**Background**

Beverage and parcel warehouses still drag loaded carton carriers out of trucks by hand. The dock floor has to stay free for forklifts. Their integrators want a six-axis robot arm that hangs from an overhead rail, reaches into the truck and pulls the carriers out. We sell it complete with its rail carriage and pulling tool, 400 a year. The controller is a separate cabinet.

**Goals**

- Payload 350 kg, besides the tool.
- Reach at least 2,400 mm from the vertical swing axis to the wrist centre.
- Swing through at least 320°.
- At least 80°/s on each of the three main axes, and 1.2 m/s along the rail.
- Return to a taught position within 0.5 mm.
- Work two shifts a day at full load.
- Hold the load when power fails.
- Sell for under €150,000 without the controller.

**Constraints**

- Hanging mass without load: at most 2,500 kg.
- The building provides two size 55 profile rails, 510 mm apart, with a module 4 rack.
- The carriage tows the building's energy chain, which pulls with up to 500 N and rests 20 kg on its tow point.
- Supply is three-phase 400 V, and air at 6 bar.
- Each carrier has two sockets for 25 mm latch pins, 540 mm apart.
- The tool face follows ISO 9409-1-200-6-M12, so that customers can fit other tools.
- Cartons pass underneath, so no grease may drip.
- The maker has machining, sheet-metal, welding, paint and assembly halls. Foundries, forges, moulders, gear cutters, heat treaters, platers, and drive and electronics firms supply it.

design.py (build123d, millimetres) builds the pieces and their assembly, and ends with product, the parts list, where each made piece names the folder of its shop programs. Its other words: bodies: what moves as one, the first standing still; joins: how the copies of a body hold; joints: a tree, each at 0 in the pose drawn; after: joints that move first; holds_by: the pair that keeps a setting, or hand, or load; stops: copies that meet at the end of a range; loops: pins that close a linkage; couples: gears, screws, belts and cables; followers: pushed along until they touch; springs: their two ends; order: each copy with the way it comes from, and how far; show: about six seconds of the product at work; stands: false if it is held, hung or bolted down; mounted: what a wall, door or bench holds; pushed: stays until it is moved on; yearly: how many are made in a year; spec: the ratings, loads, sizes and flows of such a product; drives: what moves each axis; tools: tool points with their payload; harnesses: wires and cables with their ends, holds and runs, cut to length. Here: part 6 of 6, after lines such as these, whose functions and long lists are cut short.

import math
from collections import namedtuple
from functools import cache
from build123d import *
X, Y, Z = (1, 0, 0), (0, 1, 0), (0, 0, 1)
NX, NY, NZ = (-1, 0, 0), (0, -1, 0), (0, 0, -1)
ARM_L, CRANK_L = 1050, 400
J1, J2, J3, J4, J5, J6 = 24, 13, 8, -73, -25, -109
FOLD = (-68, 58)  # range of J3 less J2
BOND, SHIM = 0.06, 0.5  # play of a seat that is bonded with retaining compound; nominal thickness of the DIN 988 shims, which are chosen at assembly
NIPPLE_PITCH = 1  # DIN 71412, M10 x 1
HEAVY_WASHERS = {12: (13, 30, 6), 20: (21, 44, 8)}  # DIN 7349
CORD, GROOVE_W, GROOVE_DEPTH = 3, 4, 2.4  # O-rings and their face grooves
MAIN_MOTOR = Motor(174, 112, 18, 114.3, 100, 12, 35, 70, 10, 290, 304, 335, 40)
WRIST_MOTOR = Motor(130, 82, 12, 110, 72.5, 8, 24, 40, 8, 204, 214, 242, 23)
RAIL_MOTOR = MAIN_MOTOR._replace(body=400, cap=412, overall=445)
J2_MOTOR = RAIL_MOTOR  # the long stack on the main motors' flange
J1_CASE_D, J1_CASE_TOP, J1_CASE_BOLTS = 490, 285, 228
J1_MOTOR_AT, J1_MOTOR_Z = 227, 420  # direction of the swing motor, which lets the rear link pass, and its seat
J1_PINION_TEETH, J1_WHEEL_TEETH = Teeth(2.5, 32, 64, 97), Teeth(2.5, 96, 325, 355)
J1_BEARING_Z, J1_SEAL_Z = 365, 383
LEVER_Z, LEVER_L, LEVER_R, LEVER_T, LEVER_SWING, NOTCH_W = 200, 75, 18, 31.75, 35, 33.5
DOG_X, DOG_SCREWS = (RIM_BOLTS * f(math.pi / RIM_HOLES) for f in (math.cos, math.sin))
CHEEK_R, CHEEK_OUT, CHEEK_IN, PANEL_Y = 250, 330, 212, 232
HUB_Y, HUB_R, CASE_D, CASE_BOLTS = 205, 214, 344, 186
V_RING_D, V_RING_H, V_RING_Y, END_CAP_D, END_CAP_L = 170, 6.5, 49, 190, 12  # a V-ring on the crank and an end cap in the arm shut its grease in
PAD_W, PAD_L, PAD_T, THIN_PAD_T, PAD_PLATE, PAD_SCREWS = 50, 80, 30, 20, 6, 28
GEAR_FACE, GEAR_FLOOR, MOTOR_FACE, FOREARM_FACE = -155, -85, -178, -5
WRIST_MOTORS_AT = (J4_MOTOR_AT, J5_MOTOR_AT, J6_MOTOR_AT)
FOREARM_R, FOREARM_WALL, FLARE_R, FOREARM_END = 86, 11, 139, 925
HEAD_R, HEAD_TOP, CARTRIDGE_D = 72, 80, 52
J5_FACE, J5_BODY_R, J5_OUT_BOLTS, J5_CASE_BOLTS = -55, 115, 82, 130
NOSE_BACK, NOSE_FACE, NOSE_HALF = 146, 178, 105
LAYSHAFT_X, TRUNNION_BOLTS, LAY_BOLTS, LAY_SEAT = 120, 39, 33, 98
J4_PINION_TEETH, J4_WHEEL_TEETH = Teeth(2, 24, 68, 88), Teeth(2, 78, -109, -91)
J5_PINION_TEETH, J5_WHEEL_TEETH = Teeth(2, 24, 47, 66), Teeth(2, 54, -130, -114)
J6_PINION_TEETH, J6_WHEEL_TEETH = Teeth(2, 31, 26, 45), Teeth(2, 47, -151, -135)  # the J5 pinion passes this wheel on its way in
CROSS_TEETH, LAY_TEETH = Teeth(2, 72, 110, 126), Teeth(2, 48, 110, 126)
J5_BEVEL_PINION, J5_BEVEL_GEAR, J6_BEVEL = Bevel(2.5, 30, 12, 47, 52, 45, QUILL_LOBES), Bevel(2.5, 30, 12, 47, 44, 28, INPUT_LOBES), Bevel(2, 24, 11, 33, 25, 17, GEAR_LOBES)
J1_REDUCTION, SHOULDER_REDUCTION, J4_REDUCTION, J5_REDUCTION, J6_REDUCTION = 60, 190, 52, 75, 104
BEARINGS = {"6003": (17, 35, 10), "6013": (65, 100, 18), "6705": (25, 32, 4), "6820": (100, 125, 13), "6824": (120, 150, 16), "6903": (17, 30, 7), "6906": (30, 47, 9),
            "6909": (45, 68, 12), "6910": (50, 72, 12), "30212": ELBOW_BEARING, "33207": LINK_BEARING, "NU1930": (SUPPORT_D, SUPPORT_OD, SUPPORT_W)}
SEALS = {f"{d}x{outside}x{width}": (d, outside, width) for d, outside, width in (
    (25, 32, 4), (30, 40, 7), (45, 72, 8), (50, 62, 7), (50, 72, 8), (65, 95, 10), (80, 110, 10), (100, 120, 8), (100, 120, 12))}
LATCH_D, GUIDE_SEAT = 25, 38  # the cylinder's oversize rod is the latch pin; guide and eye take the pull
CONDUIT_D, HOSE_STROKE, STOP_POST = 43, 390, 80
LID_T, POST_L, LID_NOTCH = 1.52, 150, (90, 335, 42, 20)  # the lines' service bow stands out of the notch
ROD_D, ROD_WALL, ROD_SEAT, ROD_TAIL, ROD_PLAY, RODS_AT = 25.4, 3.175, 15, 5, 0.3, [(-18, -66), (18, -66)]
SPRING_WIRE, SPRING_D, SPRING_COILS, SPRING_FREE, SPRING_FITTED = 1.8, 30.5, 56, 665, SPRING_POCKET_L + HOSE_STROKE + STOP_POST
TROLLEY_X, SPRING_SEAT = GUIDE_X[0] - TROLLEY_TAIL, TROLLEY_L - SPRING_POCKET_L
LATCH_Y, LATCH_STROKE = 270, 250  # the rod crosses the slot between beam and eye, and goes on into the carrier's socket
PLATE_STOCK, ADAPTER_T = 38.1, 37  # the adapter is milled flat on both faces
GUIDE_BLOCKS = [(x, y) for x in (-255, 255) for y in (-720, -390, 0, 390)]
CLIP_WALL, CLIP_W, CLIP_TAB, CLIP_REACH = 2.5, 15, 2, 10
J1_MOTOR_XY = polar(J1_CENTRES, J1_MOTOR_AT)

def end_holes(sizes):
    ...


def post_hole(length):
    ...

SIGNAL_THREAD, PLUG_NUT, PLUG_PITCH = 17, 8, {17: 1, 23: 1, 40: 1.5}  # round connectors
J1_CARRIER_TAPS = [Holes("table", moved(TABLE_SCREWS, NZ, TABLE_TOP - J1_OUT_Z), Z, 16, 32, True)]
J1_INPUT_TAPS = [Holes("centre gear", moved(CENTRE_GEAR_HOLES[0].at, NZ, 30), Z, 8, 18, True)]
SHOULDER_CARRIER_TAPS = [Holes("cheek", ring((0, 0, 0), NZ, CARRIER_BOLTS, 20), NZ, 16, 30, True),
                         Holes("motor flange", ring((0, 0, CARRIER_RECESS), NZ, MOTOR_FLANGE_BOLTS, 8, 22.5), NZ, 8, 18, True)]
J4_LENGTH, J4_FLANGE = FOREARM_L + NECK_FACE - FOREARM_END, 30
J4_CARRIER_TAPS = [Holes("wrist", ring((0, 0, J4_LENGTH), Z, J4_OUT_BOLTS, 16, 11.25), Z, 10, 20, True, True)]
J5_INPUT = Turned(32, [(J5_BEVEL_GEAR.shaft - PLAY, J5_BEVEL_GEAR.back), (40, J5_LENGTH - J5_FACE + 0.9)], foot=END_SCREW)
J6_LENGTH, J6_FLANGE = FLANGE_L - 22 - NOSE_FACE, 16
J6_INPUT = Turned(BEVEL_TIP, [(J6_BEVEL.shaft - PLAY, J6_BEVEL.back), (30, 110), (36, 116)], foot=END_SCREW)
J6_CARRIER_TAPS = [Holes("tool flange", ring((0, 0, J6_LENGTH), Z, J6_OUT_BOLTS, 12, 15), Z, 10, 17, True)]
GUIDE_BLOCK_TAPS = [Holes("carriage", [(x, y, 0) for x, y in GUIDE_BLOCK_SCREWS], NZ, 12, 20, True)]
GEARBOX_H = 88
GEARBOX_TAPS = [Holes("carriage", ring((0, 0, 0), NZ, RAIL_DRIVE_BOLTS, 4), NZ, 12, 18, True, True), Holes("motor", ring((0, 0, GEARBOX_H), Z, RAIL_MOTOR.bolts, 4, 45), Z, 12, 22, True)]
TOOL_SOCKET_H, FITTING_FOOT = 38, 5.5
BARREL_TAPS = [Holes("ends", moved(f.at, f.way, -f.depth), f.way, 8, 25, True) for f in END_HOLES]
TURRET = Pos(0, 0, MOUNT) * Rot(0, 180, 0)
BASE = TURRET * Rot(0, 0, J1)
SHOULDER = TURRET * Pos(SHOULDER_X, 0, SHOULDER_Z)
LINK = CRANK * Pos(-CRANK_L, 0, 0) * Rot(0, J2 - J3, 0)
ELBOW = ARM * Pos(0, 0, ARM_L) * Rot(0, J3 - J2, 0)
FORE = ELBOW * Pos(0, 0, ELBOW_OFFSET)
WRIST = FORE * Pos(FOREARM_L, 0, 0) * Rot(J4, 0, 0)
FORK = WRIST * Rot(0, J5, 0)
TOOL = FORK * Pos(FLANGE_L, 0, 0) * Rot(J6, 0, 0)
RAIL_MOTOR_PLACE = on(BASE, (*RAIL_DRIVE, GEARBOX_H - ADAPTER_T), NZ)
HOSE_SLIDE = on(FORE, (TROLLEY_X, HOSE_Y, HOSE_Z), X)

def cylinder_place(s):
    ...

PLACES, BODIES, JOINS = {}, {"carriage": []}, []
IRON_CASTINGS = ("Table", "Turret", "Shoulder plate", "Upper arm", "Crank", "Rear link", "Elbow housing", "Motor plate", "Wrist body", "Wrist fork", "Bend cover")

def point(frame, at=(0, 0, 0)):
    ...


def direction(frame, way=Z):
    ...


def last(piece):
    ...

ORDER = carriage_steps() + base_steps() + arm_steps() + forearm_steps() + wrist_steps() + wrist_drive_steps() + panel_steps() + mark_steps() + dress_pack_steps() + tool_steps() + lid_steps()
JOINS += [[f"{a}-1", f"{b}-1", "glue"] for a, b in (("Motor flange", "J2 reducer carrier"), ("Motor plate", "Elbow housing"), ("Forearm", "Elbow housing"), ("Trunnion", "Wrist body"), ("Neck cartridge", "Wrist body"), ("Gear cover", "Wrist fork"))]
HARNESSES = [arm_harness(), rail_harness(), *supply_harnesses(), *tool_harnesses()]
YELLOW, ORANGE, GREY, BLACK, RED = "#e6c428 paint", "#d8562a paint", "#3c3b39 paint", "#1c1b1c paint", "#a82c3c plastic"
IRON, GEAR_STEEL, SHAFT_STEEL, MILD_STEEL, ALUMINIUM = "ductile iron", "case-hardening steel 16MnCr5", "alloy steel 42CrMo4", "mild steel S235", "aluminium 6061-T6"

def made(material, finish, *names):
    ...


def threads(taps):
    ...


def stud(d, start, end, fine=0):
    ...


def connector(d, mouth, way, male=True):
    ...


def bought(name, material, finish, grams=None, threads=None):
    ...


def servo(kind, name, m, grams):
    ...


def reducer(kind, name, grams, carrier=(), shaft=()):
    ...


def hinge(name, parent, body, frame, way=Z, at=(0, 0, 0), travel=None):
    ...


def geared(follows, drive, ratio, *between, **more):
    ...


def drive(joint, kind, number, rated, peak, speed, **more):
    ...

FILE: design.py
LONG_MOTOR_NAME = "AC servo motor 7 kW without end, 70 N m and 33 A at stall, 170 N m peak, 3000 rpm at most, 400 V, with 24 V brake, thermal protector and absolute encoder"
LONG_MOTOR_GRAMS = {"housing": 6700, "stator": 26000, "rotor": 15000, "brake": 4500, "encoder": 200, "cap": 300}
CYLINDER_NAME = f"double-acting air cylinder ISO 15552, bore 63, stroke {LATCH_STROKE}, with an extended, hardened oversize rod of {LATCH_D}, front flange and two reed switches, 1870 N at 6 bar"
BEARING_KINDS = {"3": "taper roller bearing", "6": "sealed ball bearing", "N": "separable cylindrical roller bearing, greased, clearance C3,"}

product = {
    "name": "Ceiling-mounted six-axis robot arm, 350 kg, with a carrier-pulling tool",
    "yearly": 400,
    "pieces": {
        **made(IRON, GREY, "Base"),
        **made(IRON, YELLOW, *IRON_CASTINGS),
        **made("aluminium A356", YELLOW, "Forearm"),  # heat-treated to T6
        **made(GEAR_STEEL, "bright steel", "J1 pinion", "Centre gear", "J4 pinion", "J5 pinion", "J6 pinion", "J4 wheel", "J5 wheel", "J6 wheel", "Cross gear", "Lay gear"),
        **made(SHAFT_STEEL, "bright steel", "J4 shaft end", "J5 shaft end", "J6 shaft end", "Quill", "J6 pinion shaft", "Cross shaft", "Trunnion", "Elbow stub"),
        **made(SHAFT_STEEL, "zinc steel", "Pin cup"),
        **made(SHAFT_STEEL, "blackened steel", "Crank pin", "Elbow pin"),
        **made("steel C45", "bright steel", "Cable tube", "Neck cartridge", "Lay cartridge", "Pin spacer"),
        **made("steel C45", "blackened steel", "Tool flange"),
        **made("structural steel S355", "bright steel", "J4 drive tube", "J5 drive tube", "J6 drive shaft"),
        **made("structural steel S355", "blackened steel", "Stop lever", "Stop dog"),
        **made("stainless steel 304", "stainless steel", "Zero mark"),
        **made("phosphor bronze", "bronze", "Pin guide", "Steady bush"),
        **made("acetal (POM)", "white plastic", "Tube liner"),
        **made("steel C45", BLACK, "Elbow cap"),
        **made("steel C45", YELLOW, "Motor flange"),
        **made(MILD_STEEL, "blackened steel", "Clamp ring", "Stop pad", "Clamp angle", "Cable bracket", "Rod angle"),
        **made(MILD_STEEL, YELLOW, "Gear cover", "Socket bracket"),
        **made(MILD_STEEL, BLACK, "Hose guide", "Guide lid", "Glide bar", "Hose mast", "Adapter plate", "Cable stay", "Saddle hanger"),
        **made("acetal (POM)", "black plastic", "Hose trolley", "Cable saddle"),
        **made(ALUMINIUM, "black anodised aluminium", "Guide rod", "Glide ring", "Dog block"),
        **made("spring steel", "zinc steel", "Return spring"),
        **made(MILD_STEEL, GREY, "Connector panel"),
        **made(MILD_STEEL, ORANGE, "Tool plate", "Tool beam", "Near leg", "Far leg", "Latch eye", "Cylinder block", "Sensor shield"),
        **made(ALUMINIUM, "aluminium", "Carriage plate", "Buffer block", "End bar", "Side bar"),
        **made(MILD_STEEL, "zinc steel", "Home dog", "Limit cam", "Tow plate"),
        **servo("Main", "AC servo motor 6 kW without end, 53 N m and 25 A at stall, 130 N m peak, 3000 rpm at most, 400 V, with 24 V brake, thermal protector and absolute encoder", MAIN_MOTOR,
                {"housing": 5500, "stator": 17000, "rotor": 9500, "brake": 4500, "encoder": 200, "cap": 300}),

        **servo("Wrist", "AC servo motor 2.7 kW without end, 16 N m and 9 A at stall, 40 N m peak, 3000 rpm at most, 400 V, with 24 V brake, thermal protector and absolute encoder", WRIST_MOTOR,
                {"housing": 2300, "stator": 5600, "rotor": 3000, "brake": 2200, "encoder": 200, "cap": 200}),
        **servo("Rail", LONG_MOTOR_NAME, RAIL_MOTOR, LONG_MOTOR_GRAMS),
        **servo("J2", LONG_MOTOR_NAME, J2_MOTOR, LONG_MOTOR_GRAMS),
        **reducer("J1", f"hollow cycloidal reducer {J1_REDUCTION}:1, 4900 N m, with main bearings", (52000, 70000, 12000), J1_CARRIER_TAPS, J1_INPUT_TAPS),
        **reducer("J2", f"two-stage cycloidal reducer {SHOULDER_REDUCTION}:1, 11300 N m, with main bearings", (38000, 89000, 1900), SHOULDER_CARRIER_TAPS),
        **reducer("Shoulder", f"two-stage cycloidal reducer {SHOULDER_REDUCTION}:1, 8800 N m, with main bearings", (30000, 70000, 1500), SHOULDER_CARRIER_TAPS),
        **reducer("J4", f"sealed hollow cycloidal reducer {J4_REDUCTION}:1, 2000 N m, with main bearings", (11000, 16000, 1000), J4_CARRIER_TAPS),
        **reducer("J5", f"two-stage cycloidal reducer {J5_REDUCTION}:1, 2000 N m, with main bearings", (10000, 17000, 900), (), end_holes(J5_INPUT)),
        **reducer("J6", f"two-stage cycloidal reducer {J6_REDUCTION}:1, 1100 N m, with main bearings", (4000, 9000, 500), J6_CARRIER_TAPS, end_holes(J6_INPUT)),
        **{name: bought(f"carburised and ground mitre gear, module {b.module}, {b.count} teeth, face {b.face}, polygon bore {b.lobes.d}", GEAR_STEEL, "ground steel")
           for name, b in (("J5 mitre pinion", J5_BEVEL_PINION), ("J5 mitre gear", J5_BEVEL_GEAR), ("J6 mitre gear", J6_BEVEL))},
        "Rail gearbox": bought("planetary gearbox 10:1 with rack pinion", "steel", "#232a66 paint", 15000, threads(GEARBOX_TAPS)),
        "Rail gearbox input": bought("planetary gearbox 10:1 with rack pinion", "steel", "ground steel", 850),
        "Rail pinion": bought("planetary gearbox 10:1 with rack pinion", "steel", "ground steel", 3600),
        "Guide block": bought("profile rail block, size 55", "steel", "bright steel", 5500, threads(GUIDE_BLOCK_TAPS)),
        "Buffer": bought("hydraulic buffer with bellows, M20 stud", "steel", BLACK, 2500, stud(20, 0, -30)),
        "Cylinder barrel": bought(CYLINDER_NAME, "aluminium", "#6b625e paint", 1200, threads(BARREL_TAPS)),
        "Cylinder head": bought(CYLINDER_NAME, "aluminium", "aluminium", 900),
        "Cylinder end cap": bought(CYLINDER_NAME, "aluminium", "aluminium", 450),
        "Cylinder rod": bought(CYLINDER_NAME, "steel and aluminium", "chrome", 2000),
        "Cylinder switch": bought(CYLINDER_NAME, "PA6", "black plastic", 5),
        "Valve block": bought("twin 5/2 solenoid valve block with spring return and terminals for five inputs, 24 V 2 W", "aluminium", "aluminium", 450),
        "Socket": bought("modular heavy-duty socket in a bulkhead housing 24 B, 500 V 40 A", "aluminium", "#77797a paint", 320),
        "Battery box": bought("battery box with a fuse and four alkaline D cells, 6 V", "ABS", "black plastic", 680),
        "Air inlet": bought("bulkhead air coupling M12", "brass", "nickel", 50, stud(12, 0, -12)),
        "Outlet block": bought("outlet block with two air couplings", "aluminium", "#77797a paint", 210),
        "Tool socket": bought("surface box with an M17 socket, 12 pins", "aluminium", "#77797a paint", 160, connector(SIGNAL_THREAD, (0, 0, TOOL_SOCKET_H), Z)),
        "Distance sensor": bought("laser distance sensor, 24 V 2 W", "ABS", "black plastic", 280),
        **{name: bought(f"angled plug M{d}, {rating}", "zinc", "nickel" if name == "Tool plug" else BLACK, grams, connector(d, (0, 0, 0), Z, False))
           for name, d, rating, grams in (("Plug M40", MAIN_MOTOR.plug, "6 pins, 630 V 70 A", 380), ("Plug M23", WRIST_MOTOR.plug, "6 pins, 630 V 28 A", 110),
                                          ("Plug M17", SIGNAL_THREAD, "8 pins, 60 V 3 A", 50), ("Tool plug", SIGNAL_THREAD, "12 pins, 60 V 3 A", 50))},
        **{name: bought(f"rubber-lined cable clip {name.split()[2]} x {CLIP_W}", "zinc steel", "black rubber") for name in PLACES if name.startswith("Cable clip")},
        **{name: bought(f"steel hexagon spacer M6 x {n}, male and female", "steel", "zinc steel", None, stud(6, 0, -10) + threads([post_hole(n)]))
           for name, n in (("Clip post 30", 30), ("Clip post 80", 80), ("Lid post", POST_L))},
        **{f"Swivel {part}": bought("flat rotary feed-through for the flange ISO 9409-1-200, with the same recess on the tool's side, two air ways of 10 bar and a slip ring of nine tracks, 60 V 2 A", "aluminium and steel", BLACK, grams)
           for part, grams in (("stator", 1600), ("rotor", 4000))},
        "Grease nipple": bought("grease nipple M10 x 1, DIN 71412 A, straight", "zinc steel", "zinc steel", 6, stud(10, 0, -5.5, NIPPLE_PITCH)),
        **{f"Buffer pad {t}": bought(f"polyurethane stop buffer on a steel plate, {PAD_L} x {PAD_W} x {t}, 95 Shore A", "steel and polyurethane", "black rubber", grams) for t, grams in ((PAD_T, 280), (THIN_PAD_T, 240))},
        **{f"Heavy washer M{d}": bought("hardened heavy washer DIN 7349, {} x {} x {}".format(*sizes), "steel", "blackened steel") for d, sizes in HEAVY_WASHERS.items()},
        **{f"Washer {d}": bought(f"large washer 6.4 x {d} x 2", "steel", "zinc steel") for d in (24, 34)},
        **{name: bought(f"shim ring DIN 988, {name.split()[1]} x {SHIM}", "steel", "bright steel") for name in PLACES if name.startswith("Shim")},
        "Washer M10": {"bought": "ISO7089 M10"},
        "Washer M12": {"bought": "ISO7089 M12"},
        "Lock nut": {"bought": "ISO7040 M6"},
        "Bulkhead nut": {"bought": "ISO4035 M12"},
        "Earth lock washer": bought("serrated lock washer DIN 6798 A, 6.4 x 11", "steel", "zinc steel"),
        "Earth screw": {"bought": "ISO4762 M6x12"},
        "Dowel": {"bought": "ISO2338 12x30"},
        **{name: {"bought": f"ISO2338 {name.split()[1]}"} for name in PLACES if name.startswith("Dowel ")},
        **{name: bought(f"hardened and ground diamond dowel pin {name.split()[2]}, shank p6", "steel", "ground steel") for name in PLACES if name.startswith("Diamond pin")},
        "Countersunk screw": {"bought": "ISO10642 M5x16", "finish": "blackened steel"},
        # Cap screws are of class 12.9, and go in with threadlocker.
        **{name: {"bought": f"ISO4762 {name.split()[1]}", "finish": "blackened steel"} for name in PLACES if name.startswith("Screw")},
        **{name: {"bought": f"ISO4026 {name.split()[2]}x10", "finish": "blackened steel"} for name in PLACES if name.startswith("Blanking")},
        **{name: {"bought": f"ORING {name.split()[1]}x{CORD}"} for name in PLACES if name.startswith("O-ring")},
        **{f"Seal {name}": bought("rotary shaft seal {} x {} x {}, type A, nbr".format(*sizes), "rubber NBR", "black rubber") for name, sizes in SEALS.items()},
        "V-ring": bought(f"V-ring seal V-{V_RING_D}L, nbr", "rubber NBR", "black rubber"),
        "End cap": bought(f"rubber-cased sealing end cap {END_CAP_D} x {END_CAP_L}, nbr", "rubber NBR", "black rubber"),
        **{f"Bearing {name} {side} ring": bought("{} {}, {} x {} x {}".format(BEARING_KINDS[name[0]], name, *sizes), "bearing steel 100Cr6", "ground steel")
           for name, sizes in BEARINGS.items() for side in ("outer", "inner")},
    },
    "bodies": BODIES,
    # Seats over 100 across are beyond the boring head: they are circle-milled, and a ring that must not creep in one is bonded
    "joins": JOINS,  # between a bearing, tube or gear and its seat, "glue" is retaining compound
    "joints": [
        hinge("J1", "carriage", "turret", TURRET, Z, (0, 0, J1_CASE_TOP), [J1 - 180, J1 + 180]),
        hinge("J2", "turret", "arm", SHOULDER, Y, (0, -HUB_Y, 0), [-75 - J2, 75 - J2]),
        # J3 is the forearm's angle to the level. It has this range only together with J2: the controller keeps the elbow pivot within its range
        hinge("J3", "turret", "crank", SHOULDER, Y, (0, HUB_Y, 0), [-90 - J3, 133 - J3]),
        hinge("elbow pivot", "arm", "elbow", ELBOW, Y, travel=[a - J3 + J2 for a in FOLD]),
        hinge("link pivot", "crank", "link", LINK, Y),
        # Towards its ends J4 winds the conduit round the wrist, which draws the hose trolley out.
        {**hinge("J4", "elbow", "wrist", FORE, X, (FOREARM_END + J4_FLANGE, 0, 0), [-360 - J4, 360 - J4]), "after": {"hose slide": HOSE_STROKE}},
        # The controller stops the axes before this tool's cylinders meet the forearm, and lets J6 swing a full load no more than 10 degrees from straight down.
        hinge("J5", "wrist", "fork", WRIST, Y, travel=[-125 - J5, 125 - J5]),
        hinge("J6", "fork", "tool", FORK, X, (NOSE_FACE + J6_FLANGE, 0, 0), [-360 - J6, 360 - J6]),
        {**hinge("stop lever", "carriage", "stop lever", BASE, X, (-DOG_X, 0, LEVER_Z), [-LEVER_SWING, LEVER_SWING]), "holds_by": "load"},
        hinge("J1 input", "turret", "J1 input", TURRET, Z, (0, 0, J1_BEARING_Z)),
        hinge("J1 rotor", "turret", "J1 rotor", TURRET, Z, (*J1_MOTOR_XY, J1_MOTOR_Z)),
        hinge("J2 rotor", "turret", "J2 rotor", SHOULDER, Y, (0, -CHEEK_OUT, 0)),
        hinge("J3 rotor", "turret", "J3 rotor", SHOULDER, Y, (0, CHEEK_OUT, 0)),
        hinge("J4 shaft", "elbow", "J4 shaft", FORE, X, (GEAR_FLOOR, 0, 0)),
        hinge("J5 shaft", "wrist", "J5 shaft", WRIST, X, (-100, 0, 0)),
        hinge("J6 shaft", "elbow", "J6 shaft", FORE, X, (GEAR_FACE, 0, 0)),
        *[hinge(f"J{4 + k} rotor", "elbow", f"J{4 + k} rotor", FORE, X, (MOTOR_FACE, y, z)) for k, (y, z) in enumerate(WRIST_MOTORS_AT)],
        hinge("J5 input", "wrist", "J5 input", WRIST, Y, (0, J5_FACE, 0)),
        hinge("cross shaft", "wrist", "cross shaft", WRIST, Y, (0, HEAD_TOP, 0)),
        hinge("layshaft", "fork", "layshaft", FORK, Y, (LAYSHAFT_X, HEAD_TOP, 0)),
        hinge("J6 input", "fork", "J6 input", FORK, X, (NOSE_FACE, 0, 0)),
        hinge("rail pinion", "carriage", "rail pinion", RAIL_MOTOR_PLACE, Z, (0, 0, GEARBOX_H + PLATE_STOCK)),
        hinge("rail rotor", "carriage", "rail rotor", RAIL_MOTOR_PLACE),
        *[{"name": name, "type": "slide", "on": "tool", "moves": name, "at": point(cylinder_place(s)), "axis": direction(TOOL, NZ), "range": [0, LATCH_STROKE]}
          for s, name in ((1, "near pin"), (-1, "far pin"))],
        {"name": "hose slide", "type": "slide", "on": "elbow", "moves": "hose trolley", "at": point(HOSE_SLIDE), "axis": direction(HOSE_SLIDE), "range": [0, HOSE_STROKE], "holds_by": "load"},
    ],
    "stops": [*[{"joint": "stop lever", "at": s * LEVER_SWING, "between": ["Stop lever-1", "Base-1"]} for s in (1, -1)],
              {"joint": "hose slide", "at": 0, "between": ["Hose trolley-1", "Rod angle-1"]},
              {"joint": "hose slide", "at": HOSE_STROKE, "between": ["Hose trolley-1", last(f"Clip post {STOP_POST}")]}],
    "springs": [{"copy": f"Return spring-{k + 1}", "from": ["hose trolley", point(HOSE_SLIDE, (*p, SPRING_SEAT))], "to": ["elbow", point(HOSE_SLIDE, (*p, SPRING_SEAT + SPRING_FITTED))]}
                for k, p in enumerate(RODS_AT)],
    "followers": [{"joint": "stop lever", "between": ["Stop lever-1", "Stop dog-1"], "pushed": True}],
    "loops": [{"between": ["link", "elbow"], "at": point(ELBOW, (-CRANK_L, 0, 0)), "axis": direction(ELBOW, Y)}],
    # Each ratio holds with the axes before it at rest. The wrist is coupled: the controller turns the J5 and J6 motors along with J4, and the J6 motor with J5
    "couples": [
        geared("J1 input", "J1", -J1_REDUCTION, "J1 reducer input-1", "J1 reducer carrier-1", unit=True),
        geared("J1 rotor", "J1 input", -J1_WHEEL_TEETH.count / J1_PINION_TEETH.count, "J1 pinion-1", "Centre gear-1"),
        geared("J2 rotor", "J2", SHOULDER_REDUCTION, "J2 reducer input-1", "J2 reducer case-1", unit=True),
        geared("J3 rotor", "J3", SHOULDER_REDUCTION, "Shoulder reducer input-1", "Shoulder reducer case-1", unit=True),
        geared("J4 shaft", "J4", -J4_REDUCTION, "J4 reducer input-1", "J4 reducer carrier-1", unit=True),
        geared("J4 rotor", "J4 shaft", -J4_WHEEL_TEETH.count / J4_PINION_TEETH.count, "J4 pinion-1", "J4 wheel-1"),
        geared("J5 input", "J5", J5_REDUCTION, "J5 reducer input-1", "J5 reducer case-1", unit=True),
        geared("J5 shaft", "J5 input", -1, "J5 mitre pinion-1", "J5 mitre gear-1"),
        geared("J5 rotor", "J5 shaft", -J5_WHEEL_TEETH.count / J5_PINION_TEETH.count, "J5 pinion-1", "J5 wheel-1"),
        geared("J6 input", "J6", J6_REDUCTION, "J6 reducer input-1", "J6 reducer carrier-1", unit=True),
        geared("layshaft", "J6 input", -1, "J6 mitre gear-3", "J6 mitre gear-4"),
        geared("cross shaft", "layshaft", -LAY_TEETH.count / CROSS_TEETH.count, "Cross gear-1", "Lay gear-1"),
        geared("J6 shaft", "cross shaft", 1, "J6 mitre gear-1", "J6 mitre gear-2"),
        geared("J6 rotor", "J6 shaft", -J6_WHEEL_TEETH.count / J6_PINION_TEETH.count, "J6 pinion-1", "J6 wheel-1"),
        geared("rail rotor", "rail pinion", 10, "Rail gearbox input-1", "Rail pinion-1", unit=True),
    ],
    # J2 carries the whole arm without a balancer, and so has the longer motor and reducer. Its amplifier limits the peak to that of J3.
    "drives": [
        drive("J1", "Main", 1, 4900, 12000, 100), drive("J2", "J2", 1, 11300, 20900, 95), drive("J3", "Main", 2, 8500, 20900, 95),
        drive("J4", "Wrist", 1, 1960, 4500, 105), drive("J5", "Wrist", 2, 1960, 4500, 105, **{"with": "J4"}), drive("J6", "Wrist", 3, 892, 2500, 170, **{"with": "J5"}),
        drive("rail pinion", "Rail", 1, 600, 1200, 1800),
        *[{"joint": name, "by": [f"Cylinder barrel-{k}", f"Cylinder rod-{k}"], "rated": 1100, "peak": 1550, "speed": 300} for k, name in ((1, "near pin"), (2, "far pin"))],
    ],
    "tools": [{"on": "Tool flange-1", "at": point(TOOL), "payload_kg": 350}],
    "harnesses": HARNESSES,
    "order": ORDER,
    "show": [
        {"move": {"near pin": LATCH_STROKE, "far pin": LATCH_STROKE}, "seconds": 0.7},
        {"move": {"J2": -28, "J3": -4}, "seconds": 1.3},
        {"move": {"J1": 110, "J3": -14, "J4": 60, "J5": 25, "J6": -16, "hose slide": 60}, "seconds": 1.6},
        {"move": {"J2": 12, "J3": -16, "J5": 35, "J6": -71}, "seconds": 1.2},
        {"move": {"near pin": 0, "far pin": 0}, "seconds": 0.6},
        {"move": {"J1": 0, "J2": 0, "J3": 0, "J4": 0, "J5": 0, "J6": 0, "hose slide": 0}, "seconds": 1.6},
    ],
    "stands": False,
    "mounted": [f"Guide block-{k + 1}" for k in range(len(GUIDE_BLOCKS))],  # they run on the building's rails
    "spec": {"grams": 1720000 + 330000 + 45000},
}
